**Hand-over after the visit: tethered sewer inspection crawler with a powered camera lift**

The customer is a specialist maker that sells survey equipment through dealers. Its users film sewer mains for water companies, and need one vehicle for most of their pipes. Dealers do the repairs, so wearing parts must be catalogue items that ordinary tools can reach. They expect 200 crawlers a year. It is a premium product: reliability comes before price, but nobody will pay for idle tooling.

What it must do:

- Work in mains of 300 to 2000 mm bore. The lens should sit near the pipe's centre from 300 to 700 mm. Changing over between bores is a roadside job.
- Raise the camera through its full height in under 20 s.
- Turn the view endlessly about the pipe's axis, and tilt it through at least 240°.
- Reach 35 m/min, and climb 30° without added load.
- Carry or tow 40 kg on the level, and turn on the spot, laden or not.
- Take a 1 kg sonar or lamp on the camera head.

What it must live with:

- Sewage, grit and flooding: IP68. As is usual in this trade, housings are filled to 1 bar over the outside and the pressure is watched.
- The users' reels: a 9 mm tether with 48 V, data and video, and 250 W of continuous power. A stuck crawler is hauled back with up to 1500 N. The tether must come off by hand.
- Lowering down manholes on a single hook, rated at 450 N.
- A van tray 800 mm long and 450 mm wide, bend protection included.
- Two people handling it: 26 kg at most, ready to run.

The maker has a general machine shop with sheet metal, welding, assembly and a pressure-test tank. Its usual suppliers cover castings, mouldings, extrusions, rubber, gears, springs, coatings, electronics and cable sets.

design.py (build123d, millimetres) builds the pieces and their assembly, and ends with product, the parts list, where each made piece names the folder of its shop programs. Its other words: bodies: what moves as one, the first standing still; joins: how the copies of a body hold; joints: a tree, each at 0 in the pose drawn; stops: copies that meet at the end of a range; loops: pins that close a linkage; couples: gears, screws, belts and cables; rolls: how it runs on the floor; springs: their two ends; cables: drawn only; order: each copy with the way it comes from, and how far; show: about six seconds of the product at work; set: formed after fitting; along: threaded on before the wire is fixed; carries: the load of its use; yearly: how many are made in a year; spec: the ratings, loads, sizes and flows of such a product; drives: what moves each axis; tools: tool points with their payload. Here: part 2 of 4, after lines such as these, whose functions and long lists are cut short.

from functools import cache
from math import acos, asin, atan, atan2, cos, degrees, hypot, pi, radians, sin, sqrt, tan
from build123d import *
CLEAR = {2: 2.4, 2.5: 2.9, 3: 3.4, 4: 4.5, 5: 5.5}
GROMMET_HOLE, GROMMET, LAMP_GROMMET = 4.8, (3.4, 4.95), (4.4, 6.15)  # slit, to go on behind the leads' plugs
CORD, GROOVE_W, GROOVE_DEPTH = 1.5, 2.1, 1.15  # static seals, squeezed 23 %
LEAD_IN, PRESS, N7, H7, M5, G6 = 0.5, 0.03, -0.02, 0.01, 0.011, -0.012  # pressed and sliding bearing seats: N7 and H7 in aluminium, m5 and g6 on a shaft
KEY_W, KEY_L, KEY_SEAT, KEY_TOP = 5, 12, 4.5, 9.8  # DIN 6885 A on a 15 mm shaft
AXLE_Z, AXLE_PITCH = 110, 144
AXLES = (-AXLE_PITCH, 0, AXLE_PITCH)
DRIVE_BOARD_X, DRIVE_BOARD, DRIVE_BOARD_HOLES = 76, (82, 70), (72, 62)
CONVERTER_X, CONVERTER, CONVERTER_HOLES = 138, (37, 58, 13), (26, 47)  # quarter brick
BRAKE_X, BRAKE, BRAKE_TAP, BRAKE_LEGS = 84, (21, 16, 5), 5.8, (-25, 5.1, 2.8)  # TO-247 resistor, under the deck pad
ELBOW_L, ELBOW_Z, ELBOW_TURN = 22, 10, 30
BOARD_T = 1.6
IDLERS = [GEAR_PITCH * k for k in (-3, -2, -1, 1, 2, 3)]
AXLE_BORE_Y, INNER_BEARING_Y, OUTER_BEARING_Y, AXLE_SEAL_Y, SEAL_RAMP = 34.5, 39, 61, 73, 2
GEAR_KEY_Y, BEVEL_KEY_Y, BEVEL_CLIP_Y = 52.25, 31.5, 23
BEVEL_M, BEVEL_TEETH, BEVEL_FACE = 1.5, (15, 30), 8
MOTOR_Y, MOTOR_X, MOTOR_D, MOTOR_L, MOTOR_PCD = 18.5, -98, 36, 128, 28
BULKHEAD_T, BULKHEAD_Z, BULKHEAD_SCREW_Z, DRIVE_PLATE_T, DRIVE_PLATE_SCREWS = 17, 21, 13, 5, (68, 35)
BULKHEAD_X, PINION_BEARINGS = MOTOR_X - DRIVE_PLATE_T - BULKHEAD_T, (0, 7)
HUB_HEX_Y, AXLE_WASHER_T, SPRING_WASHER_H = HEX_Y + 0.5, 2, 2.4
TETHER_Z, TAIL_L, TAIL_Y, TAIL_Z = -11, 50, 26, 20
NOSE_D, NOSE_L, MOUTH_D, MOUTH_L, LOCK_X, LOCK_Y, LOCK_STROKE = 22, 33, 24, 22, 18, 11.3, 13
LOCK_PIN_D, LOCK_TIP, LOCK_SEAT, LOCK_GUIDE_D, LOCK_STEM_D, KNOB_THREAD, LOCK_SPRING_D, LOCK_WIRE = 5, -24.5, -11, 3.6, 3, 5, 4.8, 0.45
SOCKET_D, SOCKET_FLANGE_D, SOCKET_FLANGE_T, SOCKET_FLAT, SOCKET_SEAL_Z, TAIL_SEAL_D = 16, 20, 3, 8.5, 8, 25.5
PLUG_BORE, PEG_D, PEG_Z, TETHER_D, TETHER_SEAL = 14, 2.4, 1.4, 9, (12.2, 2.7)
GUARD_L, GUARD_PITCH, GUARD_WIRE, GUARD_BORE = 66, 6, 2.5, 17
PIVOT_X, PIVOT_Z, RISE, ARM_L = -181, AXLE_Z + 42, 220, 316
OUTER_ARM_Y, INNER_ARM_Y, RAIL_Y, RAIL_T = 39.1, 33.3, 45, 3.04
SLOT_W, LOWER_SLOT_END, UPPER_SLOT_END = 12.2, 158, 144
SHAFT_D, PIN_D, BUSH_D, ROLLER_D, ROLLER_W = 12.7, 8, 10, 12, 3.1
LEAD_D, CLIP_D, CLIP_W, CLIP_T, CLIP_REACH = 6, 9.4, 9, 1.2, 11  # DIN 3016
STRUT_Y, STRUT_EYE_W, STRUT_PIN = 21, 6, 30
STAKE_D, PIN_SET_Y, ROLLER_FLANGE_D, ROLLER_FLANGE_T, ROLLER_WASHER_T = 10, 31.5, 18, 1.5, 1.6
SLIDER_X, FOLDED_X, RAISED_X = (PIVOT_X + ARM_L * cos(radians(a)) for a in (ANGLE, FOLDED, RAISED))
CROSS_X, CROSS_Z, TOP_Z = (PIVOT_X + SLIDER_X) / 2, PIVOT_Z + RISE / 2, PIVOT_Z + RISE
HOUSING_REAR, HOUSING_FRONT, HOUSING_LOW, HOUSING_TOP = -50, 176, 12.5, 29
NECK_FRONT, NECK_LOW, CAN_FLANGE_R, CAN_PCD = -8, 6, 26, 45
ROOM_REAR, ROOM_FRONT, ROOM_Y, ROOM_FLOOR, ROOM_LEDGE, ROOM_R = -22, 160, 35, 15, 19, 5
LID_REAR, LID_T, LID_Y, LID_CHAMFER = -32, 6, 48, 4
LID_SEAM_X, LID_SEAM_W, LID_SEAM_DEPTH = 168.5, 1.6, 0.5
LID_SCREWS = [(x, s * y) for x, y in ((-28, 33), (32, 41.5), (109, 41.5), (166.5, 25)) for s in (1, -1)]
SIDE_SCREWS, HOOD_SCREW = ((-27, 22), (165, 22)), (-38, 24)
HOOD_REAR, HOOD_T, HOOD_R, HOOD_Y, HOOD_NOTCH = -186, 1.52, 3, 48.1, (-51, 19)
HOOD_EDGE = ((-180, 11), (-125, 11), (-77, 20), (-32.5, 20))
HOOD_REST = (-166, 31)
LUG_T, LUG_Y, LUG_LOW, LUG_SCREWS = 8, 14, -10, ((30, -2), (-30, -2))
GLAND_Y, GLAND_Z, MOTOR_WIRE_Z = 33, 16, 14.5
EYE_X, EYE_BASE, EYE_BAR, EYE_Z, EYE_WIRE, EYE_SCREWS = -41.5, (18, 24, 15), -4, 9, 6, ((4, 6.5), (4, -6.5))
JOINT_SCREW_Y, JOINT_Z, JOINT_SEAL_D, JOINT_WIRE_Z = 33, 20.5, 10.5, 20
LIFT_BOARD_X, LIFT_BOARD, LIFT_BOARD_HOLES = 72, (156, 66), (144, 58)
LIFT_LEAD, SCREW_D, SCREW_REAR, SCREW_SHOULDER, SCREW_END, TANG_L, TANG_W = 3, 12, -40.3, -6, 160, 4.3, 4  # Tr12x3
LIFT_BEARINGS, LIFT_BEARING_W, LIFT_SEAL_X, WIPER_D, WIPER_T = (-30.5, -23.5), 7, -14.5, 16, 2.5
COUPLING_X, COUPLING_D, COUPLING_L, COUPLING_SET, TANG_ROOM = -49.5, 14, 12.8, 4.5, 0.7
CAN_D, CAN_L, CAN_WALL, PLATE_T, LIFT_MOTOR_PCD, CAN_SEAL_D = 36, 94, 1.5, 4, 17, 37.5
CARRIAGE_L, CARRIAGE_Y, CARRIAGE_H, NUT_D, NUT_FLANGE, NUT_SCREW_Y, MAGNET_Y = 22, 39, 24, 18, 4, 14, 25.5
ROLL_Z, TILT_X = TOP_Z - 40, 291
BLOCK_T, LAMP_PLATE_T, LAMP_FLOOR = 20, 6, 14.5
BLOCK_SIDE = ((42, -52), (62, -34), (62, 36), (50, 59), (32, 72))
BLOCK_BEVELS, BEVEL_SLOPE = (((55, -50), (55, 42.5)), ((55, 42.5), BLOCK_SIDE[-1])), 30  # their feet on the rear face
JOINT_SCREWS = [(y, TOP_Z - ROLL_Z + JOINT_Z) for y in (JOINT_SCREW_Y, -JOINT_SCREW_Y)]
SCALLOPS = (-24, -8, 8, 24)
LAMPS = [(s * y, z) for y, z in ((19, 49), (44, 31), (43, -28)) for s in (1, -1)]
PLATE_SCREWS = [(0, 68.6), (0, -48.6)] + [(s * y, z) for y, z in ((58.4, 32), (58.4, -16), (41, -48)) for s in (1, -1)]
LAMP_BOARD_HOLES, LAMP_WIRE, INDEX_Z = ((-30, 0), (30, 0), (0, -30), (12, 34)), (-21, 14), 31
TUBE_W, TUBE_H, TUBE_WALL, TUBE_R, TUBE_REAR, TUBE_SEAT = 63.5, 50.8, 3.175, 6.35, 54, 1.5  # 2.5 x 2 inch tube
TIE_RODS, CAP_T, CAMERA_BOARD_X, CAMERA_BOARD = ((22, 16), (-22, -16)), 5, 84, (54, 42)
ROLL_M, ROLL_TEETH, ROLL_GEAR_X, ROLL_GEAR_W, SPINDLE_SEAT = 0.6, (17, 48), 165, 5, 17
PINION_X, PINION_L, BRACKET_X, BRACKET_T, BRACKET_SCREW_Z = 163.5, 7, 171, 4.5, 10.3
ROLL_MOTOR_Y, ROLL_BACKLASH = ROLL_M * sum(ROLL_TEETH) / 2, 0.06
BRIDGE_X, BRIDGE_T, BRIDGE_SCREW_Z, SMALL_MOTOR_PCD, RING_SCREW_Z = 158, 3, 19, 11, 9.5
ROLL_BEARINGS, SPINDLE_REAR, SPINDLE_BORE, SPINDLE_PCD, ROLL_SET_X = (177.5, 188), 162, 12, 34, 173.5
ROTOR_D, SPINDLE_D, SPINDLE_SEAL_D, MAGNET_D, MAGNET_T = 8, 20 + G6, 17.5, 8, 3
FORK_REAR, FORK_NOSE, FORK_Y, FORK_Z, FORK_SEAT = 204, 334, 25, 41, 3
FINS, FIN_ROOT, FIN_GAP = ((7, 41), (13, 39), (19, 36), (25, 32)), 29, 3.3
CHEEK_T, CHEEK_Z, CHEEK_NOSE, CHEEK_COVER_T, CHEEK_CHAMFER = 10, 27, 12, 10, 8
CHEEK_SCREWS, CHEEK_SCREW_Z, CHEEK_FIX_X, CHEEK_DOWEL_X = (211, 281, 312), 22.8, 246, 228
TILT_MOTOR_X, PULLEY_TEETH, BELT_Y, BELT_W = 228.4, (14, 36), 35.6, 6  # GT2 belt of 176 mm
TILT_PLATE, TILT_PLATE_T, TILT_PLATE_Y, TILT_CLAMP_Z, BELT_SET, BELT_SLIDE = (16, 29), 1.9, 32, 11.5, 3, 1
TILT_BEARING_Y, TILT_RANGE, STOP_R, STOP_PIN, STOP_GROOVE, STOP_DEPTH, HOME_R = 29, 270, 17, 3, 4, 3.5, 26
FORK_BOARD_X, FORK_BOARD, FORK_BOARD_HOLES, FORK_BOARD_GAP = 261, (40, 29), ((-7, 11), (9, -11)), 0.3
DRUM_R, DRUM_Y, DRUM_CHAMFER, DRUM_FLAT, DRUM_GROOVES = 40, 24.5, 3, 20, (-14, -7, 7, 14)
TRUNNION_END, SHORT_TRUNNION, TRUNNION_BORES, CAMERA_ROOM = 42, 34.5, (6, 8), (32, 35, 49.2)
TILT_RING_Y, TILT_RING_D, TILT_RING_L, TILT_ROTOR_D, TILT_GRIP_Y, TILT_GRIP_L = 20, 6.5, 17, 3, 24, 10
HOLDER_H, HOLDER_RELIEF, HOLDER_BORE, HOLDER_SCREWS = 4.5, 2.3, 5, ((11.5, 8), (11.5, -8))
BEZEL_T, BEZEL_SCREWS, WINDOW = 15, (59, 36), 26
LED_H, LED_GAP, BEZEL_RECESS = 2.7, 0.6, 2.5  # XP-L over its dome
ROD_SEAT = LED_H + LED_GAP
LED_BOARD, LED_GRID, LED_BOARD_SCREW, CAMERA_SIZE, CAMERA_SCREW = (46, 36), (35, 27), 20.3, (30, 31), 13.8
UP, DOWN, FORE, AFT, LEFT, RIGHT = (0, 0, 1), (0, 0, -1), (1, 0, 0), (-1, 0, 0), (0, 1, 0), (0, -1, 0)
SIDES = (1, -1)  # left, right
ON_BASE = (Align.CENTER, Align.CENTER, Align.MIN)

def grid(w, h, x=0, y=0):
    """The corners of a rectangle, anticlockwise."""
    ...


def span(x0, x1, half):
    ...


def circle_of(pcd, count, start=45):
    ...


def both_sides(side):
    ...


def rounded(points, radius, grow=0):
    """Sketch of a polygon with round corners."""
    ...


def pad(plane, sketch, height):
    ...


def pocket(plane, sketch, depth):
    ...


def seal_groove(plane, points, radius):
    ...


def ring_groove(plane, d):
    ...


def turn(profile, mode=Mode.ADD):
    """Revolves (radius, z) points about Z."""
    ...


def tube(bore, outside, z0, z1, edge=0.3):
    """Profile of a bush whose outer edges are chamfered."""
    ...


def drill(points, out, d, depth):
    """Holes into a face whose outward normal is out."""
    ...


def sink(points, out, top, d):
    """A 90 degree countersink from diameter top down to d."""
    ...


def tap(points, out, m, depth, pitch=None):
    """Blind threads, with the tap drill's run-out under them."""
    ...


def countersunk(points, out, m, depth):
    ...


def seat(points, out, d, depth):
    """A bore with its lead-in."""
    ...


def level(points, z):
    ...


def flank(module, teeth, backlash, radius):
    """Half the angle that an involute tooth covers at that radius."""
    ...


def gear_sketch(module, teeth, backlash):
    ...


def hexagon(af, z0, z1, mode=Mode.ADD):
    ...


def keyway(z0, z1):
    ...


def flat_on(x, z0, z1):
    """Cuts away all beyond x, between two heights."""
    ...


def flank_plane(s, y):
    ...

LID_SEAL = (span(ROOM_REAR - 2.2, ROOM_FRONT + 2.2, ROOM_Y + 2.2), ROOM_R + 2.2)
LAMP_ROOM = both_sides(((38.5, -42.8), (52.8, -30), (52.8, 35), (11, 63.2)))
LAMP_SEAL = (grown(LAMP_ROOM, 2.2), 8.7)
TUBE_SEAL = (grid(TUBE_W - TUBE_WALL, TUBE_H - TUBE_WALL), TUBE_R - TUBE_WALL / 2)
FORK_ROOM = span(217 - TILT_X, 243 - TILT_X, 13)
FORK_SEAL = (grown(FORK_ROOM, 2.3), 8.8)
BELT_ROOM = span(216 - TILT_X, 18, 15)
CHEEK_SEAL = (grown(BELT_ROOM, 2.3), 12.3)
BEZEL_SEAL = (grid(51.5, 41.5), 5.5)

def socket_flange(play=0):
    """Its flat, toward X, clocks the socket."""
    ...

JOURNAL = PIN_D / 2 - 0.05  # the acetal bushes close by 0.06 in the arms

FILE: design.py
def make_carriage_pin():
    """A set screw in its groove keeps it; slackened, the pin draws out by its thread and frees the arm."""
    r, end, foot = PIN_D / 2 - 0.01, RAIL_Y + ROLLER_W + 0.2, CARRIAGE_Y - 14
    groove = [(r, PIN_SET_Y - 2.1), (3.3, PIN_SET_Y - 2.1), (3.3, PIN_SET_Y + 2.1), (r, PIN_SET_Y + 2.1)]
    with BuildPart() as part:
        turn([(0, foot), (r - 0.4, foot), (r, foot + 0.4), *groove, (r, CARRIAGE_Y - 0.6), (JOURNAL, CARRIAGE_Y - 0.2), (JOURNAL, end - 0.3), (JOURNAL - 0.3, end), (0, end)])
        tap([(0, 0, end)], UP, 5, 10)
    return part.part


def make_upper_rail():
    """Side plate of the platform, drawn in product x and height over the pins."""
    front, low = HOUSING_FRONT - 0.5, -12.5
    with BuildPart() as part:
        with BuildSketch():
            with BuildLine():
                Polyline((PIVOT_X, -10), (-150, low), (front, low), (front, HOUSING_TOP - 0.1), (HOUSING_REAR, HOUSING_TOP - 0.1), (-80, 23), (-125, 12), (PIVOT_X, 10))
                ThreePointArc((PIVOT_X, 10), (PIVOT_X - 10, 0), (PIVOT_X, -10))
            make_face()
            Polygon(*grid(12, HOOD_REST[1], HOOD_REST[0], HOOD_REST[1] / 2), align=None)  # the hood's tail rests on it
            with Locations(((RAISED_X + UPPER_SLOT_END) / 2, 0)):
                SlotCenterToCenter(UPPER_SLOT_END - RAISED_X - SLOT_W + ROLLER_D, SLOT_W, mode=Mode.SUBTRACT)
            add(rounded([(-76, -4), (-32, -4), (-35, 16), (-80, 16)], 3), mode=Mode.SUBTRACT)
            add(rounded([(-116, -3), (-88, -3), (-88, 13), (-116, 5)], 3), mode=Mode.SUBTRACT)
        extrude(amount=RAIL_T)
        drill([(PIVOT_X, 0, RAIL_T)], UP, 5.1, RAIL_T)
        drill(level(SIDE_SCREWS, RAIL_T), UP, CLEAR[4], RAIL_T)
        drill(level([HOOD_SCREW], RAIL_T), UP, CLEAR[3], RAIL_T)
    return part.part


# ---------------------------------------------------------------- platform
def make_housing():
    """Sealed tray for the lift board; the neck at its rear carries the lift screw and its motor."""
    top, rear = Plane.XY.offset(HOUSING_TOP), Plane.YZ.offset(HOUSING_REAR)
    board = LIFT_BOARD_HOLES[1] / 2
    with BuildPart() as part:
        with BuildSketch(Plane.XY.offset(HOUSING_LOW)):
            Polygon(*span(HOUSING_REAR, HOUSING_FRONT, RAIL_Y), align=None)
        extrude(amount=HOUSING_TOP - HOUSING_LOW)
        with BuildSketch(rear) as neck:
            Polygon(*grid(2 * RAIL_Y, HOUSING_LOW - NECK_LOW, 0, (HOUSING_LOW + NECK_LOW) / 2), align=None)
            Polygon(*grid(2 * CAN_FLANGE_R, NECK_LOW, 0, NECK_LOW / 2), align=None)
            Circle(CAN_FLANGE_R)
            Polygon(*grid(2 * RAIL_Y, 20, 0, HOUSING_LOW + 10), align=None, mode=Mode.SUBTRACT)
            fillet([v for v in neck.vertices() if abs(abs(v.X) - CAN_FLANGE_R) < 0.01 and abs(v.Y - NECK_LOW) < 0.01], 5.9)
        extrude(amount=NECK_FRONT - HOUSING_REAR)
        with BuildSketch(Plane.YZ.offset(HOUSING_FRONT)):  # lugs for the lamp block
            for s in SIDES:
                Polygon(*grid(RAIL_Y - LUG_Y, HOUSING_LOW - LUG_LOW, s * (RAIL_Y + LUG_Y) / 2, (HOUSING_LOW + LUG_LOW) / 2), align=None)
        extrude(amount=-LUG_T)
        drill([(HOUSING_FRONT, y, z) for y, z in LUG_SCREWS], FORE, CLEAR[5], LUG_T)
        # room for the board, on ledges
        pocket(top, rounded(span(ROOM_REAR, ROOM_FRONT, ROOM_Y), ROOM_R), HOUSING_TOP - ROOM_LEDGE)
        pocket(top, rounded(span(ROOM_REAR, ROOM_FRONT, board - 4), ROOM_R), HOUSING_TOP - ROOM_FLOOR)
        pocket(top, rounded(span(ROOM_REAR, ROOM_REAR + 11, ROOM_Y), ROOM_R), HOUSING_TOP - 12)
        seal_groove(top, *LID_SEAL)
        tap(level(LID_SCREWS, HOUSING_TOP), UP, 3, 6.5)
        tap([(EYE_X + x, y, HOUSING_TOP) for x, y in EYE_SCREWS], UP, 4, 10.1)
        tap(level(grid(*LIFT_BOARD_HOLES, LIFT_BOARD_X), ROOM_LEDGE), UP, 2, 4.1)
        # lift screw: two 708A bearings and a lip seal 12x19x5, all bored and fitted from the rear
        shoulder = LIFT_BEARINGS[1] + LIFT_BEARING_W
        seat([(HOUSING_REAR, 0, 0)], AFT, 22, shoulder - HOUSING_REAR)
        seat([(shoulder, 0, 0)], AFT, 19 + N7, LIFT_SEAL_X + 5 - shoulder)
        drill([(HOUSING_REAR, 0, 0)], AFT, 14, NECK_FRONT - HOUSING_REAR)
        ring_groove(rear.reverse(), CAN_SEAL_D)
        tap([(HOUSING_REAR, y, z) for y, z in circle_of(CAN_PCD, 4)], AFT, 3, 9)
        drill([(HOUSING_REAR, 0, MOTOR_WIRE_Z)], AFT, GROMMET_HOLE, ROOM_REAR - HOUSING_REAR + 1)
        glands = [(HOUSING_REAR, s * GLAND_Y, GLAND_Z) for s in SIDES]
        tap(glands, AFT, 12, 9.5)  # M12x1.5
        drill(glands, AFT, 7, ROOM_REAR - HOUSING_REAR + ROOM_R)
        # front face, for the lamp block
        tap([(HOUSING_FRONT, s * JOINT_SCREW_Y, JOINT_Z) for s in SIDES], FORE, 4, 9.1)
        drill([(HOUSING_FRONT, 0, JOINT_WIRE_Z)], FORE, 6, HOUSING_FRONT - ROOM_FRONT)
        for s in SIDES:
            tap([(x, s * RAIL_Y, z) for x, z in SIDE_SCREWS], (0, s, 0), 4, 6)
            tap([(HOOD_SCREW[0], s * RAIL_Y, HOOD_SCREW[1])], (0, s, 0), 3, 6.5)
    return part.part


def make_lid():
    with BuildPart() as part:
        with BuildSketch():
            Polygon(*span(LID_REAR, HOUSING_FRONT - 0.5, LID_Y), align=None)
        extrude(amount=LID_T)
        chamfer(part.edges().filter_by(Axis.X).group_by(Axis.Z)[-1], LID_CHAMFER)
        with Locations((LID_SEAM_X, 0, LID_T - LID_SEAM_DEPTH)):
            Box(LID_SEAM_W, 2 * LID_Y, LID_SEAM_DEPTH, align=ON_BASE, mode=Mode.SUBTRACT)
        pocket(Plane.XY.offset(3.5), rounded(span(ROOM_REAR, ROOM_FRONT, ROOM_Y), 6.5), 3.5)
        drill(level(LID_SCREWS, LID_T), UP, CLEAR[3], LID_T)
        drill(level(LID_SCREWS, LID_T), UP, 6.5, 1.5)
    return part.part


def make_hood():
    """Bent sheet over the lift motor, flush with the lid."""
    top, front = HOUSING_TOP + LID_T, HOOD_EDGE[-1][0]
    with BuildPart() as part:
        with BuildSketch(Plane.YZ.offset(HOOD_REAR)):
            add(rounded(grid(2 * HOOD_Y, 60, 0, top - HOOD_T - 30), HOOD_R, HOOD_T))
            add(rounded(grid(2 * HOOD_Y, 60, 0, top - HOOD_T - 30), HOOD_R), mode=Mode.SUBTRACT)
        extrude(amount=front - HOOD_REAR)
        with BuildSketch(Plane.XZ):
            Polygon((HOOD_REAR, top), (HOOD_REAR, top - 10), *HOOD_EDGE, (front, top), align=None)
        extrude(amount=2 * HOOD_Y, both=True, mode=Mode.INTERSECT)
        pocket(Plane.XY.offset(top), rounded(span(HOOD_NOTCH[0], 0, HOOD_NOTCH[1]), 2), HOOD_T)
        drill([(HOOD_SCREW[0], HOOD_Y + HOOD_T, HOOD_SCREW[1])], LEFT, CLEAR[3], 2 * (HOOD_Y + HOOD_T))
    return part.part


def make_motor_plate():
    """Between the housing and the can; Z points to the motor."""
    with BuildPart() as part:
        Cylinder(CAN_FLANGE_R, PLATE_T, align=ON_BASE)
        ring_groove(Plane.XY.offset(PLATE_T), CAN_SEAL_D)
        drill([(0, 0, PLATE_T)], UP, 10, PLATE_T)
        drill(level(circle_of(CAN_PCD, 4), PLATE_T), UP, CLEAR[3], PLATE_T)
        drill([(0, MOTOR_WIRE_Z, PLATE_T)], UP, GROMMET_HOLE, PLATE_T)
        countersunk(level(circle_of(LIFT_MOTOR_PCD, 2, 0), 0), DOWN, 2.5, PLATE_T)
    return part.part


def make_motor_can():
    r, bore = CAN_D / 2, CAN_D / 2 - CAN_WALL
    with BuildPart() as part:
        turn([(bore + LEAD_IN, 0), (CAN_FLANGE_R, 0), (CAN_FLANGE_R, PLATE_T), (r, PLATE_T), (r, CAN_L - 1), (r - 1, CAN_L), (0, CAN_L), (0, CAN_L - 3), (bore, CAN_L - 3), (bore, LEAD_IN)])
        drill(level(circle_of(CAN_PCD, 4), PLATE_T), UP, CLEAR[3], PLATE_T)
    return part.part


def make_seal_collar():
    """Between the screw's shoulder and its front bearing; the lip seal runs on it."""
    r, length = SCREW_D / 2, SCREW_SHOULDER - LIFT_BEARINGS[1] - LIFT_BEARING_W
    with BuildPart() as part:
        turn([(4.015, 0), (r - 0.4, 0), (r, 1.2), (r, length), (4.015, length)])
    return part.part


def make_thrust_sleeve():
    """The motor plate shuts in the bearings' outer rings with it; the pair stands back to back, and the lock nut preloads it."""
    with BuildPart() as part:
        turn(tube(19, 21.94, 0, LIFT_BEARINGS[0] - HOUSING_REAR))
    return part.part


def make_coupling():
    """Set on the flat of the lift motor's shaft; its slot takes the screw's tang with room for the bearings' end float, and passes no thrust."""
    with BuildPart() as part:
        turn(tube(4.03, COUPLING_D, 0, COUPLING_L))
        with Locations((0, 0, SCREW_REAR - TANG_ROOM - COUPLING_X)):
            Box(TANG_W + 0.1, COUPLING_D, COUPLING_L, align=ON_BASE, mode=Mode.SUBTRACT)
        drill([(COUPLING_D / 2, 0, COUPLING_SET)], FORE, 4, COUPLING_D / 2)  # M4
    return part.part


def make_end_bush():
    """Steadies the lift screw's nose, and stops the nut when the lift is folded."""
    length = HOUSING_FRONT - FOLDED_X - CARRIAGE_L / 2 - NUT_FLANGE
    with BuildPart() as part:
        turn([(0, -4.8), (5.5, -4.8), (6.03, -4.3), (6.03, 0), (9.5, 0), (9.5, length), (4.55, length), (4.05, length - 0.5), (4.05, HOUSING_FRONT - SCREW_END - 2), (0, HOUSING_FRONT - SCREW_END - 2)])
    return part.part


# ---------------------------------------------------------------- camera head
def make_lamp_block():
    """Front block, along Z from the housing: roll bearings in its boss, lamps in the room round it."""
    front, wire = Plane.XY.offset(BLOCK_T), (0, TOP_Z - ROLL_Z + JOINT_WIRE_Z)
    with BuildPart() as part:
        pad(Plane.XY, rounded(both_sides(BLOCK_SIDE), 4), BLOCK_T)
        for (a, b), s in ((foot, s) for foot in BLOCK_BEVELS for s in SIDES):
            along = Vector(s * (b[0] - a[0]), b[1] - a[1]).normalized()
            with BuildSketch(Plane((s * a[0], a[1], 0), x_dir=along.cross(Vector(UP)) * s, z_dir=along * -s)):
                Polygon((0, 0), (BLOCK_T, 0), (BLOCK_T, BLOCK_T / tan(radians(BEVEL_SLOPE))), align=None)
            extrude(amount=100, both=True, mode=Mode.SUBTRACT)
        drill([(s * (BLOCK_SIDE[1][0] + 2), z, 0) for s in SIDES for z in SCALLOPS], DOWN, 10, 15)
        # lamp room and wire channel
        with BuildSketch(front):
            add(rounded(LAMP_ROOM, 6.5))
            Circle(19, mode=Mode.SUBTRACT)
        extrude(amount=LAMP_FLOOR - BLOCK_T, mode=Mode.SUBTRACT)
        with BuildSketch(Plane.XY.offset(LAMP_FLOOR)):
            SlotCenterPoint(((wire[0] + LAMP_WIRE[0]) / 2, (wire[1] - 1 + LAMP_WIRE[1]) / 2), LAMP_WIRE, 8.2)
        extrude(amount=-8, mode=Mode.SUBTRACT)
        drill(level([wire, LAMP_WIRE], 0), DOWN, 6, LAMP_FLOOR - 8)
        drill(level(JOINT_SCREWS, BLOCK_T), UP, CLEAR[4], BLOCK_T)
        seal_groove(front, *LAMP_SEAL)
        tap(level(PLATE_SCREWS, BLOCK_T), UP, 2.5, 7)
        tap(level(LAMP_BOARD_HOLES, LAMP_FLOOR), UP, 2.5, 5.5)
        # rear: seats of the tube, the housing's seal and the end bush
        pocket(Plane.XY.offset(TUBE_SEAT), rounded(grid(TUBE_W, TUBE_H), TUBE_R, 0.2), TUBE_SEAT)
        seal_groove(Plane.XY.offset(TUBE_SEAT + GROOVE_DEPTH), *TUBE_SEAL)
        ring_groove(Plane((*wire, GROOVE_DEPTH)), JOINT_SEAL_D)
        drill([(0, TOP_Z - ROLL_Z, 0)], DOWN, 12, 5)
        tap([(y, TOP_Z - ROLL_Z + z, 0) for y, z in LUG_SCREWS], DOWN, 5, 9.3)
        tap(level(TIE_RODS, TUBE_SEAT), DOWN, 4, 8)
        tap([(0, s * BRIDGE_SCREW_Z, TUBE_SEAT) for s in SIDES], DOWN, 3, 6.5)
        seat([(0, 0, TUBE_SEAT)], DOWN, 32 + N7, 7)  # 6804
        seat([(0, 0, BLOCK_T)], UP, 32 + N7, HOUSING_FRONT + BLOCK_T - ROLL_BEARINGS[1])
        drill([(0, 0, BLOCK_T)], UP, 28, BLOCK_T)
    return part.part


def make_lamp_plate():
    with BuildPart() as part:
        pad(Plane.XY, rounded(both_sides(BLOCK_SIDE), 4), LAMP_PLATE_T)
        chamfer(part.faces().sort_by(Axis.Z)[-1].outer_wire().edges(), 1)
        seat([(0, 0, LAMP_PLATE_T)], UP, 32, 5)  # seal 22x32x5
        drill([(0, 0, LAMP_PLATE_T)], UP, 26, LAMP_PLATE_T)
        drill(level(LAMPS, LAMP_PLATE_T), UP, 11, LAMP_PLATE_T)
        drill(level(LAMPS, LAMP_PLATE_T), UP, 14.1, 4)
        sink(level(LAMPS, LAMP_PLATE_T), UP, 17.1, 14.1)
        drill(level(PLATE_SCREWS, LAMP_PLATE_T), UP, CLEAR[2.5], LAMP_PLATE_T)
        drill(level(PLATE_SCREWS, LAMP_PLATE_T), UP, 5, 2)
        drill(level(JOINT_SCREWS, LAMP_PLATE_T), UP, CLEAR[4], LAMP_PLATE_T)
        drill(level(JOINT_SCREWS, LAMP_PLATE_T), UP, 8, 4)
    return part.part


def make_roll_tube():
    with BuildPart() as part:
        with BuildSketch():
            RectangleRounded(TUBE_W, TUBE_H, TUBE_R)
            RectangleRounded(TUBE_W - 2 * TUBE_WALL, TUBE_H - 2 * TUBE_WALL, TUBE_R - TUBE_WALL, mode=Mode.SUBTRACT)
        extrude(amount=HOUSING_FRONT + TUBE_SEAT - TUBE_REAR)
    return part.part


def make_end_cap():
    """Closes the roll tube, and takes the platform's fill valve."""
    with BuildPart() as part:
        pad(Plane.XY.offset(-CAP_T), rounded(grid(TUBE_W, TUBE_H), TUBE_R, 0.5), CAP_T)
        pad(Plane.XY, rounded(grid(TUBE_W, TUBE_H), TUBE_R, -TUBE_WALL - 0.3), 2)
        seal_groove(Plane.XY, *TUBE_SEAL)
        drill(level(TIE_RODS, 2), UP, CLEAR[4], CAP_T + 2)
        drill([(0, 0, 2)], UP, 8, CAP_T + 2)  # M8x1
    return part.part


def make_roll_bridge():
    """Stands over the roll gear, and carries the roll motor and the slip ring."""
    height, arm = ROLL_BEARINGS[0] - BRIDGE_X, BRACKET_SCREW_Z + 3
    with BuildPart() as part:
        with BuildSketch() as plate:
            Rectangle(16, 2 * BRIDGE_SCREW_Z + 6)
            add(rounded(span(0, ROLL_MOTOR_Y + 8, arm), 3))
            fillet([v for v in plate.vertices() if abs(v.X - 8) < 0.01 and abs(v.Y) < arm + 0.1], 4)
        extrude(amount=BRIDGE_T)
        with Locations(*[(0, s * BRIDGE_SCREW_Z) for s in SIDES]):
            Box(16, 6, height, align=ON_BASE)
        drill([(0, s * BRIDGE_SCREW_Z, height) for s in SIDES], UP, CLEAR[3], height)
        drill([(0, 0, BRIDGE_T)], UP, SPINDLE_BORE + 0.4, BRIDGE_T)
        drill([(0, s * RING_SCREW_Z, BRIDGE_T) for s in SIDES], UP, 2, BRIDGE_T)
        drill([(ROLL_MOTOR_Y, 0, BRIDGE_T)], UP, 6, BRIDGE_T)
        drill([(ROLL_MOTOR_Y, s * z, BRIDGE_T) for s in SIDES for z in (SMALL_MOTOR_PCD / 2, BRACKET_SCREW_Z)], UP, CLEAR[2], BRIDGE_T)
    return part.part


def make_pinion_bracket():
    """Straddles the roll pinion, and bears the far end of the motor's shaft."""
    legs = BRACKET_X - BRIDGE_X - BRIDGE_T
    with BuildPart() as part:
        pad(Plane.XY, rounded(both_sides(((3, -BRACKET_SCREW_Z - 2.5), (6.5, -4), (6.5, 4), (3, BRACKET_SCREW_Z + 2.5))), 2), legs + BRACKET_T)
        Box(14, 2 * BRACKET_SCREW_Z - 5, legs, align=ON_BASE, mode=Mode.SUBTRACT)
        seat([(0, 0, legs)], DOWN, 10 + N7 / 2, 4)  # 623
        drill([(0, 0, legs)], DOWN, 7, BRACKET_T)
        tap([(0, s * BRACKET_SCREW_Z, 0) for s in SIDES], DOWN, 2, 5.7)
    return part.part


def make_spindle():
    """Hollow roll shaft, which passes the slip ring's plugs and the head's air; Z is the product's x."""
    r, bore, step, shoulder, flange = SPINDLE_SEAT / 2, SPINDLE_BORE / 2, ROLL_BEARINGS[0] + 0.2, ROLL_BEARINGS[1] + 7, FORK_REAR + FORK_SEAT
    clip, journal = ROLL_GEAR_X - 1.15, SPINDLE_D / 2  # slides into two 6804
    with BuildPart() as part:
        turn([(bore, SPINDLE_REAR + LEAD_IN), (bore + LEAD_IN, SPINDLE_REAR), (r - LEAD_IN, SPINDLE_REAR), (r, SPINDLE_REAR + LEAD_IN), (r, clip), (8.1, clip), (8.1, clip + 1.1), (r, clip + 1.1), (r, step),
              (9.5, step), (journal, step + 0.5), (journal, shoulder), (10.7, shoulder), (11, shoulder + 0.8), (11, flange - 4), (21.97, flange - 4), (21.97, flange - 0.4), (21.57, flange), (bore, flange)])
        flat_on(r - 0.8, ROLL_SET_X - 2.5, ROLL_SET_X + 2.5)
        countersunk(level(circle_of(SPINDLE_PCD, 4), flange - 4), DOWN, 3, 4)
    return part.part


def make_roll_gear():
    length = ROLL_BEARINGS[0] - ROLL_GEAR_X
    with BuildPart() as part:
        pad(Plane.XY, gear_sketch(ROLL_M, ROLL_TEETH[1], ROLL_BACKLASH), ROLL_GEAR_W)
        turn([(0, 0), (12.5, 0), (12.5, length - 1), (11.5, length), (0, length)])
        seat([(0, 0, length)], UP, SPINDLE_SEAT + 0.03, length)
        drill([(12.5, 0, ROLL_SET_X - ROLL_GEAR_X)], FORE, 3, 6)
    return part.part


def make_fork_base():
    """Finned block between the cheeks, drawn about the tilt axis; the tilt motor lies across it."""
    rear, room = FORK_REAR - TILT_X, DRUM_R + 1
    horn = -sqrt(room**2 - CHEEK_Z**2) - 1
    with BuildPart() as part:
        with BuildSketch(Plane.XZ):
            side = [(rear, FORK_Z), (horn - FORK_Z + CHEEK_Z, FORK_Z), (horn, CHEEK_Z), (horn, CHEEK_Z - 2)]
            Polygon(*side, *((x, -z) for x, z in side[::-1]), align=None)
            Circle(room, mode=Mode.SUBTRACT)
        extrude(amount=FORK_Y, both=True)
        with BuildSketch(Plane.YZ.offset(rear)):
            for (y0, _), (y1, top) in zip(FINS, FINS[1:]):
                for s in SIDES:
                    for k in SIDES:
                        Polygon(*grid(y1 - y0, 20, s * (y0 + y1) / 2, k * (top + 10)), align=None)
                        Polygon(*grid(FIN_GAP, 20, s * (y0 + FIN_GAP / 2), k * (FIN_ROOT + 10)), align=None)
        extrude(amount=-rear, mode=Mode.SUBTRACT)
        pocket(flank_plane(1, FORK_Y), rounded(FORK_ROOM, 6.5), 2 * FORK_Y)
        for s in SIDES:
            seal_groove(flank_plane(s, FORK_Y), *FORK_SEAL)
            tap([(x - TILT_X, s * FORK_Y, k * CHEEK_SCREW_Z) for x in (CHEEK_SCREWS[0], CHEEK_FIX_X) for k in SIDES], (0, s, 0), 3, 8.5)
            drill([(CHEEK_DOWEL_X - TILT_X, s * FORK_Y, k * CHEEK_SCREW_Z) for k in SIDES], (0, s, 0), 3 - PRESS, 8)
        seat([(rear, 0, 0)], AFT, 44, FORK_SEAT)
        drill([(rear, 0, 0)], AFT, SPINDLE_BORE, FORK_ROOM[0][0] - rear + 2)
        ring_groove(Plane.YZ.offset(rear + FORK_SEAT).reverse(), SPINDLE_SEAL_D)
        drill([(rear, 0, INDEX_Z)], AFT, MAGNET_D + 0.1, MAGNET_T + 0.3)  # the roll's index magnet, potted over
        tap([(rear + FORK_SEAT, y, z) for y, z in circle_of(SPINDLE_PCD, 4)], AFT, 3, 7)
    return part.part


def cheek_sketch():
    rear, nose = FORK_REAR - TILT_X, FORK_NOSE - TILT_X
    with BuildSketch() as sketch:
        Polygon(*span(rear, nose, CHEEK_Z), align=None)
        chamfer(sketch.vertices().group_by(Axis.X)[-1], CHEEK_NOSE)
    return sketch.sketch


def cheek_row(xs, z):
    return [(x - TILT_X, k * CHEEK_SCREW_Z, z) for x in xs for k in SIDES]


def make_cheek():
    """Either prong of the fork, with the trunnion's bearing and seal. The left one carries the tilt motor in its window; in the right one the window passes the plugs to the fork board."""
    motor, face = TILT_MOTOR_X - TILT_X, Plane.XY.offset(CHEEK_T)
    with BuildPart() as part:
        pad(Plane.XY, cheek_sketch(), CHEEK_T)
        seat([(0, 0, 0)], DOWN, 21 + N7, TILT_BEARING_Y + 5 - FORK_Y)  # seal 14x21x3 and 6801
        drill([(0, 0, 0)], DOWN, 18, CHEEK_T)
        with BuildSketch():  # its ends stop the drum's pin
            start = 180 - TILT_RANGE / 2 + degrees((STOP_GROOVE - STOP_PIN) / 2 / STOP_R)
            SlotArc(Edge.make_circle(STOP_R, start_angle=start, end_angle=360 - start), STOP_GROOVE)
        extrude(amount=STOP_DEPTH, mode=Mode.SUBTRACT)
        # the tilt plate slides in this recess to tension the belt
        pocket(face, rounded(grid(TILT_PLATE[0] + BELT_SET, TILT_PLATE[1], motor + BELT_SLIDE), 3.5, 0.2), FORK_Y + CHEEK_T - TILT_PLATE_Y)
        with BuildSketch():
            with Locations((motor + BELT_SLIDE, 0)):
                SlotCenterToCenter(BELT_SET, TILT_PLATE[0] + 0.4)
        extrude(amount=CHEEK_T, mode=Mode.SUBTRACT)
        drill([(motor, k * TILT_CLAMP_Z, CHEEK_T) for k in SIDES], UP, 2.5, CHEEK_T)  # M2.5
        tap([(FORK_BOARD_X - TILT_X + x, y, CHEEK_T) for x, y in FORK_BOARD_HOLES] + level(HOLDER_SCREWS, CHEEK_T), UP, 2, 4.8)
        seal_groove(face, *CHEEK_SEAL)
        drill(cheek_row(CHEEK_SCREWS[:1], CHEEK_T), UP, CLEAR[3], CHEEK_T)
        drill(cheek_row(CHEEK_SCREWS[1:], CHEEK_T), UP, 3, CHEEK_T)
        countersunk(cheek_row([CHEEK_FIX_X], CHEEK_T), UP, 3, CHEEK_T)
        drill(cheek_row([CHEEK_DOWEL_X], CHEEK_T), UP, 3.1, CHEEK_T)
    return part.part


def make_tilt_plate():
    """Holds the tilt motor's face close under its pulley; the two clamp screws stand clear of pulley and belt."""
    with BuildPart() as part:
        with BuildSketch():
            RectangleRounded(*TILT_PLATE, 3.5)
            with Locations(*[(-BELT_SLIDE, k * TILT_CLAMP_Z) for k in SIDES]):
                SlotCenterToCenter(BELT_SET, CLEAR[2.5], mode=Mode.SUBTRACT)
        extrude(amount=TILT_PLATE_T)
        drill([(0, 0, TILT_PLATE_T)], UP, 6, TILT_PLATE_T)
        countersunk(level(circle_of(SMALL_MOTOR_PCD, 2, 90), TILT_PLATE_T), UP, 2, TILT_PLATE_T)
    return part.part

def make_ring_holder():
    """Reaches over the right trunnion's end, and keeps the tilt slip ring's rotor from turning; the rotor's leads go in by the slit."""
    x, y = HOLDER_SCREWS[0]
    side = [(-5, -4), (x - 2.5, -y - 3), (x + 3, -y - 3)]
    with BuildPart() as part:
        pad(Plane.XY, rounded(side + [(u, -v) for u, v in side[::-1]], 2.5), HOLDER_H)
        Box(14, 3 * y, HOLDER_RELIEF, align=ON_BASE, mode=Mode.SUBTRACT)
        drill([(0, 0, HOLDER_H)], UP, HOLDER_BORE, HOLDER_H)
        with Locations((-HOLDER_BORE, 0)):
            Box(2 * HOLDER_BORE, 2, HOLDER_H, align=ON_BASE, mode=Mode.SUBTRACT)
        drill(level(HOLDER_SCREWS, HOLDER_H), UP, CLEAR[2], HOLDER_H)
    return part.part


def make_cheek_cover():
    nose = FORK_NOSE - TILT_X
    with BuildPart() as part:
        pad(Plane.XY, cheek_sketch(), CHEEK_COVER_T)
        chamfer(part.faces().sort_by(Axis.Z)[-1].edges().sort_by(Axis.X)[1:], CHEEK_CHAMFER)
        with BuildSketch(Plane.XY.offset(CHEEK_COVER_T)):
            with Locations(*[(nose, z) for z in (-9, 0, 9)]):
                SlotOverall(20, 3.5)
        extrude(amount=-6, mode=Mode.SUBTRACT)
        pocket(Plane.XY.offset(CHEEK_COVER_T - 2), rounded(BELT_ROOM, 10), CHEEK_COVER_T - 2)
        drill(cheek_row(CHEEK_SCREWS, CHEEK_COVER_T), UP, CLEAR[3], CHEEK_COVER_T)
        drill(cheek_row(CHEEK_SCREWS, CHEEK_COVER_T), UP, 6.2, CHEEK_COVER_T - 3.5)
    return part.part


def make_drum():
    """Finned camera drum with both trunnions, along Z; the lens looks along X."""
    face = Plane.YZ.offset(DRUM_FLAT)
    shoulder = TILT_BEARING_Y - 0.05
    half = lambda end: [(TRUNNION_BORES[0] / 2, end), (5.5, end), (6, end - 0.5), (6, shoulder), (6.7, shoulder), (7, shoulder - 0.5), (7, DRUM_Y),
                        (DRUM_R - DRUM_CHAMFER, DRUM_Y), (DRUM_R, DRUM_Y - DRUM_CHAMFER)]
    with BuildPart() as part:
        turn(half(TRUNNION_END) + [(r, -z) for r, z in half(SHORT_TRUNNION)[::-1]])
        drill([(0, 0, -SHORT_TRUNNION)], DOWN, TRUNNION_BORES[1], SHORT_TRUNNION)  # passes the camera's plug, and takes the tilt slip ring
        for z in DRUM_GROOVES:
            turn(grid(6, 3, DRUM_R, z), Mode.SUBTRACT)
        flat_on(DRUM_FLAT, -DRUM_Y, DRUM_Y)
        flat_on(5.2, BELT_Y - 0.3, TRUNNION_END)  # for the pulley
        drill([(-STOP_R, 0, DRUM_Y)], UP, STOP_PIN - PRESS, 5)
        drill([(-HOME_R, 0, -DRUM_Y)], DOWN, MAGNET_D + 0.1, MAGNET_T + 0.3)  # the tilt's home magnet, potted over
        pocket(face, rounded(grid(*CAMERA_ROOM[:2]), 6.5), CAMERA_ROOM[2])  # the LEDs lie over its corners
        pocket(face, rounded(grid(*LED_BOARD), 3, 0.3), BOARD_T)
        seal_groove(face, *BEZEL_SEAL)
        tap([(DRUM_FLAT - BOARD_T, s * LED_BOARD_SCREW, 0) for s in SIDES], FORE, 2, 5.5)
        tap([(DRUM_FLAT, y, z) for y, z in grid(*BEZEL_SCREWS)], FORE, 2.5, 6.5)
    return part.part


def make_bezel():
    """Completes the drum's round; holds the lens window, and four glass rods that lead the LEDs' light out."""
    front = Plane.XY.offset(BEZEL_T)
    with BuildPart() as part:
        with BuildSketch(Plane.XZ):
            with Locations((0, -DRUM_FLAT)):
                Circle(DRUM_R)
            Polygon(*grid(2 * 33.5, BEZEL_T, 0, BEZEL_T / 2), align=None, mode=Mode.INTERSECT)
        extrude(amount=DRUM_Y, both=True)
        chamfer([e for e in part.edges() if abs(e.center().Y) > DRUM_Y - 0.01 and e.center().Z > 0.1], 1.5)
        # over the LED board: room for screw heads and leads, but each LED stands in a well of its own, walled off from the lens
        pocket(Plane.XY.offset(0.3), rounded(grid(*LED_BOARD), 3.5), 0.3)
        for size in ((LED_BOARD[0], 16), (24, LED_BOARD[1])):
            pocket(Plane.XY.offset(BEZEL_RECESS), rounded(grid(*size), 3.5), BEZEL_RECESS)
        drill([(0, 0, BEZEL_T)], UP, 22, BEZEL_T)
        pocket(front, rounded(grid(WINDOW, WINDOW), 4, 0.05), 3)
        drill(level(grid(*LED_GRID), BEZEL_T), UP, 6, BEZEL_T)
        drill(level(grid(*LED_GRID), BEZEL_T), UP, 7.1, BEZEL_T - ROD_SEAT)
        drill(level(grid(*BEZEL_SCREWS), BEZEL_T), UP, CLEAR[2.5], BEZEL_T)
        drill(level(grid(*BEZEL_SCREWS), BEZEL_T), UP, 5, BEZEL_T - 2.5)
    return part.part


# ---------------------------------------------------------------- circuit boards
def bare_board(outline, holes, d, opening=0):
    with BuildPart() as part:
        pad(Plane.XY, outline, BOARD_T)
        drill(level(holes, BOARD_T), UP, d, BOARD_T)
        if opening:
            drill([(0, 0, BOARD_T)], UP, opening, BOARD_T)
    return part.part


def make_drive_board():
    return bare_board(rounded(grid(*DRIVE_BOARD), 2), grid(*DRIVE_BOARD_HOLES), 3.2)


def make_lift_board():
    return bare_board(rounded(grid(*LIFT_BOARD), 3), grid(*LIFT_BOARD_HOLES), 2.2)


def make_camera_board():
    return bare_board(rounded(grid(*CAMERA_BOARD), 3), TIE_RODS, 4.3)


def make_lamp_board():
    return bare_board(rounded(both_sides(((37, -41), (51, -28.5), (51, 34), (21, 54))), 5), LAMP_BOARD_HOLES, 2.7, 40)


def make_fork_board():
    return bare_board(rounded(grid(*FORK_BOARD), 2), FORK_BOARD_HOLES, 2.2)


def make_led_board():
    return bare_board(rounded(grid(*LED_BOARD), 3), [(s * LED_BOARD_SCREW, 0) for s in SIDES] + [(0, s * CAMERA_SCREW) for s in SIDES], 2.2, 22)


# ---------------------------------------------------------------- bought parts
@cache
def screw(standard, m, length):
    r, tip = m / 2, 0.12 * m
    shank = [(0, -length), (r - tip, -length), (r, tip - length)]
    key = {2: 1.5, 2.5: 2, 3: 2.5, 4: 3, 5: 4, 8: 6}[m]
    with BuildPart() as part:
        if standard == "ISO4762":
            head, top = {2: 3.8, 2.5: 4.5, 3: 5.5, 4: 7, 5: 8.5, 8: 13}[m] / 2, m
            turn([*shank, (r, 0), (head, 0), (head, 0.9 * m), (head - 0.09 * m, m), (0, m)])
        elif standard == "ISO7380":
            head, top, key = 0.95 * m, 0.55 * m, 0.62 * m
            with BuildSketch(Plane.XZ):
                with BuildLine():
                    Polyline((0.42 * m, top), (0, top), *shank, (r, 0), (head, 0), (head, 0.08 * m))
                    RadiusArc((0.42 * m, top), (head, 0.08 * m), 1.1 * m)
                make_face()
            revolve(axis=Axis.Z)
        elif standard == "ISO10642":
            top, key = 0, 0.62 * m
            turn([*shank, (r, -0.62 * m), (1.12 * m, 0), (0, 0)])
        else:
            top, key = 0, m / 2
            turn([*shank, (r, 0), (0, 0)])
        hexagon(key, top - 0.45 * m, top, Mode.SUBTRACT)
    return part.part


@cache
def ring(bore, outside, width):
    """Washers, bearing rings, pins, rods and round glasses."""
    with BuildPart() as part:
        turn([(bore / 2, 0), (outside / 2, 0), (outside / 2, width), (bore / 2, width)])
    return part.part


def inner_ring(bore, outside, width):
    r, top = bore / 2, (bore + 0.32 * (outside - bore)) / 2
    with BuildPart() as part:
        turn([(r + 0.3, 0), (top, 0), (top, width), (r + 0.3, width), (r, width - 0.3), (r, 0.3)])
    return part.part


def outer_ring(bore, outside, width):
    with BuildPart() as part:
        turn(tube(bore + 0.32 * (outside - bore) + 0.06, outside, 0, width))
    return part.part


def dowel(d, length):
    with BuildPart() as part:
        turn(tube(0, d, 0, length, d / 10))
    return part.part


def nut(m, af, height, dome=False):
    with BuildPart() as part:
        hexagon(af, 0, height)
        if dome:
            with Locations((0, 0, height)):
                Cylinder(3.3, 1.5, align=ON_BASE)
            with Locations((0, 0, height + 1.5)):
                Sphere(3.3, arc_size1=0, align=ON_BASE)
        drill([(0, 0, 0)], DOWN, m, height + 1.6 * dome)
    return part.part


def lock_nut(m, af, body, height):
    collar = 0.47 * af
    with BuildPart() as part:
        hexagon(af, 0, body)
        turn([(0, body), (collar, body), (collar, height - 0.07 * af), (0.4 * af, height), (0, height)])
        drill([(0, 0, 0)], DOWN, m, height)
    return part.part


def lip_seal(bore, outside, width):
    """Open toward +Z. Single seals open to the housing's air, which stands 1 bar over the outside; the axles' pairs stand back to back."""
    r, top = bore / 2, outside / 2
    with BuildPart() as part:
        turn([(r, 0), (top, 0), (top, width), (top - 1, width), (top - 1, 1.2), (r + 1.2, 1.2), (r + 1.2, width - 0.5), (r, width - 0.5)])
    return part.part


def o_ring(bore, cord=CORD):
    with BuildPart() as part:
        Torus((bore + cord) / 2, cord / 2)
    return part.part


def cord_ring(points, radius):
    path = rounded(points, radius).face().outer_wire()
    with BuildPart() as part:
        with BuildSketch(Plane(path @ 0, z_dir=path % 0)):
            Circle(CORD / 2)
        sweep(path=path)
    return part.part


def clip(bore, outside, thickness, mouth):
    with BuildPart() as part:
        add(ring(bore, outside, thickness))
        with Locations((-outside / 2, 0, 0)):
            Box(outside, mouth, thickness, align=ON_BASE, mode=Mode.SUBTRACT)
    return part.part


def make_key():
    with BuildPart() as part:
        with BuildSketch(Plane((KEY_SEAT, 0, 0), x_dir=UP, z_dir=FORE)):
            SlotOverall(KEY_L, KEY_W)
        extrude(amount=KEY_W)
    return part.part


def gearmotor(d, length, pilot, shaft, holes, m):
    """Gearhead, motor and encoder cap behind the face at z = 0."""
    r, cap = d / 2, 0.12 * length
    with BuildPart() as part:
        turn([(0, -length), (r - 1, -length), (r - 1, cap - length), (r - 0.3, cap - length), (r - 0.3, -0.4 * length), (r, -0.4 * length), (r, 0), (pilot / 2, 0), (pilot / 2, 1.5), (0, 1.5)])
        drill([(0, 0, 1.5)], UP, shaft + 0.06, 3 * shaft)
        drill(level(holes, 0), UP, m, 2.4 * m)
    return part.part


def motor_shaft(d, length, flat, start=5):
    with BuildPart() as part:
        turn([(0, 1.6 - 3 * d), (d / 2, 1.6 - 3 * d), (d / 2, length - 0.3), (d / 2 - 0.3, length), (0, length)])
        flat_on(d / 2 - flat, start, length)
    return part.part


def d_bore(bore, flat):
    with BuildSketch() as section:
        Circle(bore / 2)
        Polygon(*span(flat, bore, bore), align=None, mode=Mode.SUBTRACT)
    extrude(section.sketch, amount=50, both=True, mode=Mode.SUBTRACT)


def bevel(teeth, mate, body, phase):
    """Straight bevel gear, its cone's apex at the origin; body: the profile from behind the teeth round to the toe."""
    cone, m = atan(teeth / mate), BEVEL_M
    reach = m * hypot(teeth, mate) / 2
    pitch, normal = Vector(sin(cone), 0, cos(cone)) * reach, Vector(cos(cone), 0, -sin(cone))
    toe, virtual = 1 - BEVEL_FACE / reach, teeth / cos(cone)
    rim = [(p.X, p.Z) for p in ((pitch - normal * 1.7 * m) * toe, (pitch + normal * m) * toe, pitch + normal * m, pitch - normal * 2 * m)]
    gap = []
    for rise in (-1.25, -0.5, 0, 0.55, 1.3):
        radius = m * (virtual / 2 + rise)
        half = pi / virtual - flank(m, virtual, 0.16, radius)
        gap.append(pitch + normal * (radius * cos(half) - m * virtual / 2) + Vector(0, radius * sin(half), 0))
    gap += [Vector(p.X, -p.Y, p.Z) for p in gap[::-1]]
    cutter = Solid.make_loft([Wire.make_polygon([p * k for p in gap]) for k in (toe - 0.03, 1.05)], ruled=True)
    turn([*rim, (body[0][0], rim[-1][1]), *body, (body[-1][0], rim[0][1])])
    with PolarLocations(0, teeth, start_angle=phase * 360 / teeth):
        add(cutter, mode=Mode.SUBTRACT)


def make_bevel_wheel():
    back, front = INNER_BEARING_Y - MOTOR_Y - 0.05, BEVEL_CLIP_Y + 1 - MOTOR_Y
    with BuildPart() as part:
        bevel(*BEVEL_TEETH[::-1], [(13, back - 1.3), (9.4, back - 1.3), (9.4, back), (7.51, back), (7.51, front), (12, front)], 0.5)
        keyway(front, back)
    return part.part


def make_bevel_pinion():
    """Its hub runs in the bulkhead's bearings, between a shoulder and a DIN 471 circlip."""
    shoulder = BULKHEAD_X + AXLE_PITCH
    groove, end, r = shoulder + PINION_BEARINGS[1] + 7, shoulder + BULKHEAD_T, (15 + M5) / 2
    with BuildPart() as part:
        bevel(*BEVEL_TEETH, [(8.55, shoulder), (r, shoulder), (r, groove), (7.15, groove), (7.15, groove + 1.1), (r, groove + 1.1), (r, end - 0.5), (7, end), (4.5, end), (4.02, end - 0.5), (4.02, 17.5)], 0)
        with Locations((-3.72, 0, shoulder - 2)):
            Box(1, 5, BULKHEAD_T + 1.5, align=ON_BASE)  # the bore's flat carries the torque
    return part.part


def make_roll_pinion():
    with BuildPart() as part:
        pad(Plane.XY, gear_sketch(ROLL_M, ROLL_TEETH[0], ROLL_BACKLASH), PINION_L)
        d_bore(3.02, 1.01)
    return part.part


def make_converter():
    with BuildPart() as part:
        pad(Plane.XY, rounded(grid(*CONVERTER[:2]), 3), CONVERTER[2])
        drill(level(grid(*CONVERTER_HOLES), 0), DOWN, CLEAR[3], CONVERTER[2])
    return part.part


def make_gland():
    with BuildPart() as part:
        turn([(3.5, -8), (6, -8), (6, 5.5), (8.35, 5.5), (8.35, 16), (6, 22), (3.5, 22)])
        hexagon(15, 0, 3.5)
        drill([(0, 0, 4)], UP, 7, 5)
    return part.part


def make_lead_socket():
    with BuildPart() as part:
        turn([(3.5, -8), (6, -8), (6, 11.5), (0, 11.5), (0, 0), (3.5, 0)])
        hexagon(15, 0, 3.5)
    return part.part


def make_lead_plug():
    with BuildPart() as part:
        turn([(6, 4), (7.5, 4), (7.5, 16), (5, 24), (3.3, 24), (3.3, 13), (0, 13), (0, 11.5), (6, 11.5)])
    return part.part


def make_elbow():
    with BuildPart() as part:
        turn([(0, -5), (6, -5), (6, 0), (7.5, 0), (7.5, 15), (5.5, 18), (0, 18)])
        with BuildSketch(Plane.YZ):
            with Locations((0, ELBOW_Z)):
                Circle(6.8)
        extrude(amount=-ELBOW_L)
        drill([(0, 0, -5)], DOWN, 7, 18)
        drill([(-ELBOW_L, 0, ELBOW_Z)], AFT, 6.5, ELBOW_L)
    return part.part


def make_lead_clip():
    """P-clip with its rubber lining; the screw stands on the origin, and the lead runs along Y."""
    with BuildPart() as part:
        with BuildSketch():
            Circle(CLIP_W / 2)
            Polygon(*span(0, CLIP_REACH, CLIP_W / 2), align=None)
        extrude(amount=CLIP_T)
        with Locations(Plane((CLIP_REACH, 0, CLIP_D / 2), z_dir=LEFT)):
            Cylinder(CLIP_D / 2, CLIP_W)
            Cylinder(LEAD_D / 2, CLIP_W, mode=Mode.SUBTRACT)
        drill([(0, 0, CLIP_T)], UP, CLEAR[4], CLIP_T)
    return part.part


def make_brake_resistor():
    """The screw stands on the origin."""
    (length, width, height), (end, y, z) = BRAKE, BRAKE_LEGS
    with BuildPart() as part:
        pad(Plane.XY, rounded(span(5 - length, 5, width / 2), 0.5), height)
        with Locations(*[((end - 10) / 2, s * y, z) for s in SIDES]):
            Box(-end - 10, 1.5, 0.8)
        drill([(0, 0, height)], UP, 3.6, height)
    return part.part


def make_spring_washer():
    """As clamped, 0.2 lower than it is free."""
    with BuildPart() as part:
        turn([(4.2, SPRING_WASHER_H - 2), (9, 0), (9, 2), (4.2, SPRING_WASHER_H)])
    return part.part


def make_valve():
    with BuildPart() as part:
        turn([(0, -6.5), (4, -6.5), (4, 6), (4.7, 6), (4.7, 15), (3.7, 16), (0, 16)])
        hexagon(11, 0, 4)
    return part.part


def make_socket():
    """From the chassis' face: flange, body with its O-ring's groove, and keyed nose."""
    r, groove, face = SOCKET_D / 2, SOCKET_D / 2 - GROOVE_DEPTH, TAIL_L - NOSE_L - 1
    with BuildPart() as part:
        pad(Plane.XY, socket_flange(), SOCKET_FLANGE_T)
        turn([(0, 0), (r, 0), *((u, SOCKET_SEAL_Z + k * GROOVE_W / 2) for u, k in ((r, -1), (groove, -1), (groove, 1), (r, 1))), (r, face), (5, face), (5, face + 7), (0, face + 7)])
        with Locations((5, 0, face)):
            Box(1.6, 2, 7, align=ON_BASE)
    return part.part


def make_insert():
    with BuildPart() as part:
        turn([(5.05, 0), (PLUG_BORE / 2 - 0.03, 0), (PLUG_BORE / 2 - 0.03, 14), (0, 14), (0, 6.1), (5.05, 6.1)])
        with Locations((5, 0, 0)):
            Box(1.8, 2.3, 6.1, align=ON_BASE, mode=Mode.SUBTRACT)
        with Locations(Plane((6.5, 0, PEG_Z), z_dir=FORE)):
            Cylinder(PEG_D / 2, 3, align=ON_BASE)
    return part.part


def make_knob():
    with BuildPart() as part:
        turn([(0, 0), (5, 0), (7.5, 1), (7.5, 8), (6, 10), (0, 10)])
        drill([(0, 0, 0)], DOWN, LOCK_STEM_D, KNOB_THREAD + 1)
    return part.part


def make_guard():
    with BuildPart() as part:
        with BuildLine() as coil:
            Helix(GUARD_PITCH, GUARD_L - GUARD_WIRE, (GUARD_BORE + GUARD_WIRE) / 2 - 0.15, center=(0, 0, GUARD_WIRE / 2 + 0.05))
        with BuildSketch(Plane(coil.line @ 0, z_dir=coil.line % 0)):
            Circle(GUARD_WIRE / 2)
        sweep(path=coil.line, is_frenet=True)
    return part.part


def strut_part(profile):
    """An end eye at the origin, and a body along X."""
    with BuildPart() as part:
        Cylinder(7, STRUT_EYE_W, align=ON_BASE)
        with BuildSketch(Plane.XY.offset(STRUT_EYE_W / 2)):
            Polygon(*profile, align=None)
        revolve(axis=Axis((0, 0, STRUT_EYE_W / 2), FORE))
        drill([(0, 0, 0)], DOWN, PIN_D + 0.05, STRUT_EYE_W)
    return part.part


def make_strut_body():
    return strut_part([(5, 0), (5, 2.8), (12, 2.8), (15, 7.5), (99, 7.5), (100, 6.5), (100, 3.03), (24, 3.03), (24, 0)])


def make_strut_rod():
    return strut_part([(-5, 0), (-5, 2.8), (-14, 2.8), (-14, 3), (-100, 3), (-100, 0)])


def make_lead_screw():
    """Tr12x3 with the supplier's ends: tang, M8x1 and a journal at the rear, a plain journal at the nose; Z is the product's x."""
    rear, neck, nose = SCREW_REAR, SCREW_REAR + TANG_L, FOLDED_X + CARRIAGE_L / 2 + NUT_FLANGE - 0.5
    with BuildPart() as part:
        turn([(0, rear), (2.75, rear), (3.25, rear + 0.5), (3.25, neck), (4, neck), (4, SCREW_SHOULDER), (SCREW_D / 2, SCREW_SHOULDER), (SCREW_D / 2, nose), (4, nose),
              (4, SCREW_END - 0.5), (3.5, SCREW_END), (0, SCREW_END)])
        with Locations(*[(k * (TANG_W / 2 + 2), 0, rear) for k in SIDES]):
            Box(4, 8, TANG_L, align=ON_BASE, mode=Mode.SUBTRACT)
    return part.part


def make_lead_nut():
    with BuildPart() as part:
        pad(Plane.XY, rounded(grid(2 * NUT_SCREW_Y + 10, 22), 5), NUT_FLANGE)
        turn(tube(0, NUT_D, -CARRIAGE_L, 1))
        drill([(0, 0, NUT_FLANGE)], UP, SCREW_D + 0.08, CARRIAGE_L + NUT_FLANGE)
        drill([(0, 0, NUT_FLANGE)], UP, WIPER_D, WIPER_T)
        drill([(0, 0, -CARRIAGE_L)], DOWN, WIPER_D, WIPER_T)
        drill([(s * NUT_SCREW_Y, 0, NUT_FLANGE) for s in SIDES], UP, CLEAR[4], NUT_FLANGE)
    return part.part


def make_eye_base():
    length, width, height = EYE_BASE
    with BuildPart() as part:
        pad(Plane.XY, rounded(grid(length, width), 2), height)
        chamfer(part.faces().sort_by(Axis.Z)[-1].edges(), 1)
        drill(level(EYE_SCREWS, height), UP, CLEAR[4], height)
        drill(level(EYE_SCREWS, height), UP, 7.4, 4)
        drill([(EYE_BAR, width / 2, EYE_Z)], LEFT, EYE_WIRE + 0.1, width)
    return part.part


def make_eye_ring():
    """A welded D, whose bar runs right through the base."""
    with BuildSketch() as outline:
        Polygon(*span(-21, 0, 18), align=None)
        fillet(outline.vertices().group_by(Axis.X)[0], 12)
        fillet(outline.vertices().group_by(Axis.X)[-1], 5.5)
    path = outline.sketch.face().outer_wire()
    with BuildPart() as part:
        with BuildSketch(Plane(path @ 0, z_dir=path % 0)):
            Circle(EYE_WIRE / 2)
        sweep(path=path)
    return part.part


def make_ring_stator():
    with BuildPart() as part:
        turn([(0, -23), (6.25, -23), (6.25, 0), (0, 0)])
        pad(Plane.XY.offset(-1), rounded(grid(13, 2 * RING_SCREW_Z + 5), 4), 1)
        drill([(0, 0, 0)], UP, ROTOR_D + 0.06, 12)
        drill([(0, s * RING_SCREW_Z, 0) for s in SIDES], UP, CLEAR[2], 1)
    return part.part


def make_tilt_ring():
    with BuildPart() as part:
        turn(tube(0, TILT_RING_D, 0, TILT_RING_L))
        drill([(0, 0, TILT_RING_L)], UP, TILT_ROTOR_D + 0.06, 6)
    return part.part


def pulley_radius(teeth):
    return teeth / pi - 0.25  # GT2


def pulley(teeth, bore, flat, flange):
    r = pulley_radius(teeth)
    with BuildPart() as part:
        turn(tube(0, 2 * r, -0.3, BELT_W + 0.3, 0.2))
        if flange:
            with Locations((0, 0, -0.9), (0, 0, BELT_W + 0.3)):
                Cylinder(r + flange, 0.6, align=ON_BASE)
        d_bore(bore, flat)
    return part.part


def make_belt():
    apart = TILT_X - TILT_MOTOR_X
    with BuildPart() as part:
        with BuildSketch():
            for back, mode in ((0.7, Mode.ADD), (0, Mode.SUBTRACT)):
                small, large = (pulley_radius(n) + back for n in PULLEY_TEETH)
                lean = asin((large - small) / apart)
                touch = lambda x, r, s: (x - r * sin(lean), s * r * cos(lean))
                with BuildLine():
                    ThreePointArc(touch(0, large, 1), (large, 0), touch(0, large, -1))
                    ThreePointArc(touch(-apart, small, 1), (-apart - small, 0), touch(-apart, small, -1))
                    for s in SIDES:
                        Line(touch(0, large, s), touch(-apart, small, s))
                make_face(mode=mode)
        extrude(amount=BELT_W)
    return part.part


def make_camera():
    with BuildPart() as part:
        pad(Plane.XY.offset(-46), rounded(grid(*CAMERA_SIZE), 6), 46)
        turn([(0, 0), (9.5, 0), (9.5, 11.5), (7.5, 11.5), (6, 9.5), (0, 10.5)])
        drill([(0, s * CAMERA_SCREW, 0) for s in SIDES], UP, 2, 4.8)
    return part.part


def make_camera_pad():
    with BuildPart() as part:
        pad(Plane.XY, rounded(grid(26, 26), 4), 2)
    return part.part


def make_window():
    with BuildPart() as part:
        pad(Plane.XY, rounded(grid(WINDOW, WINDOW), 4), 2)
    return part.part


# ---------------------------------------------------------------- places
def at(point, out=UP, across=None):
    return Location(Plane(point, x_dir=across, z_dir=out))


def side(s, x, y, z, spin=0):
    """On side s, Z outward and X forward, then turned about the product's y."""
    return at((x, s * y, z), (0, s, 0), FORE) * Rot(0, 0, s * spin)


def inward(s, x, y, z):
    return at((x, s * y, z), (0, -s, 0), FORE)


def fore(x, y=0, z=0, axis=ROLL_Z):
    return at((x, y, axis + z), FORE, LEFT)


def aft(x, y=0, z=0, axis=ROLL_Z):
    return at((x, y, axis + z), AFT, RIGHT)


ALL_AXLES = [(s, x) for s in SIDES for x in AXLES]
END_AXLES = [(s, x) for s, x in ALL_AXLES if x]
ALL_IDLERS = [(s, x) for s in SIDES for x in IDLERS]
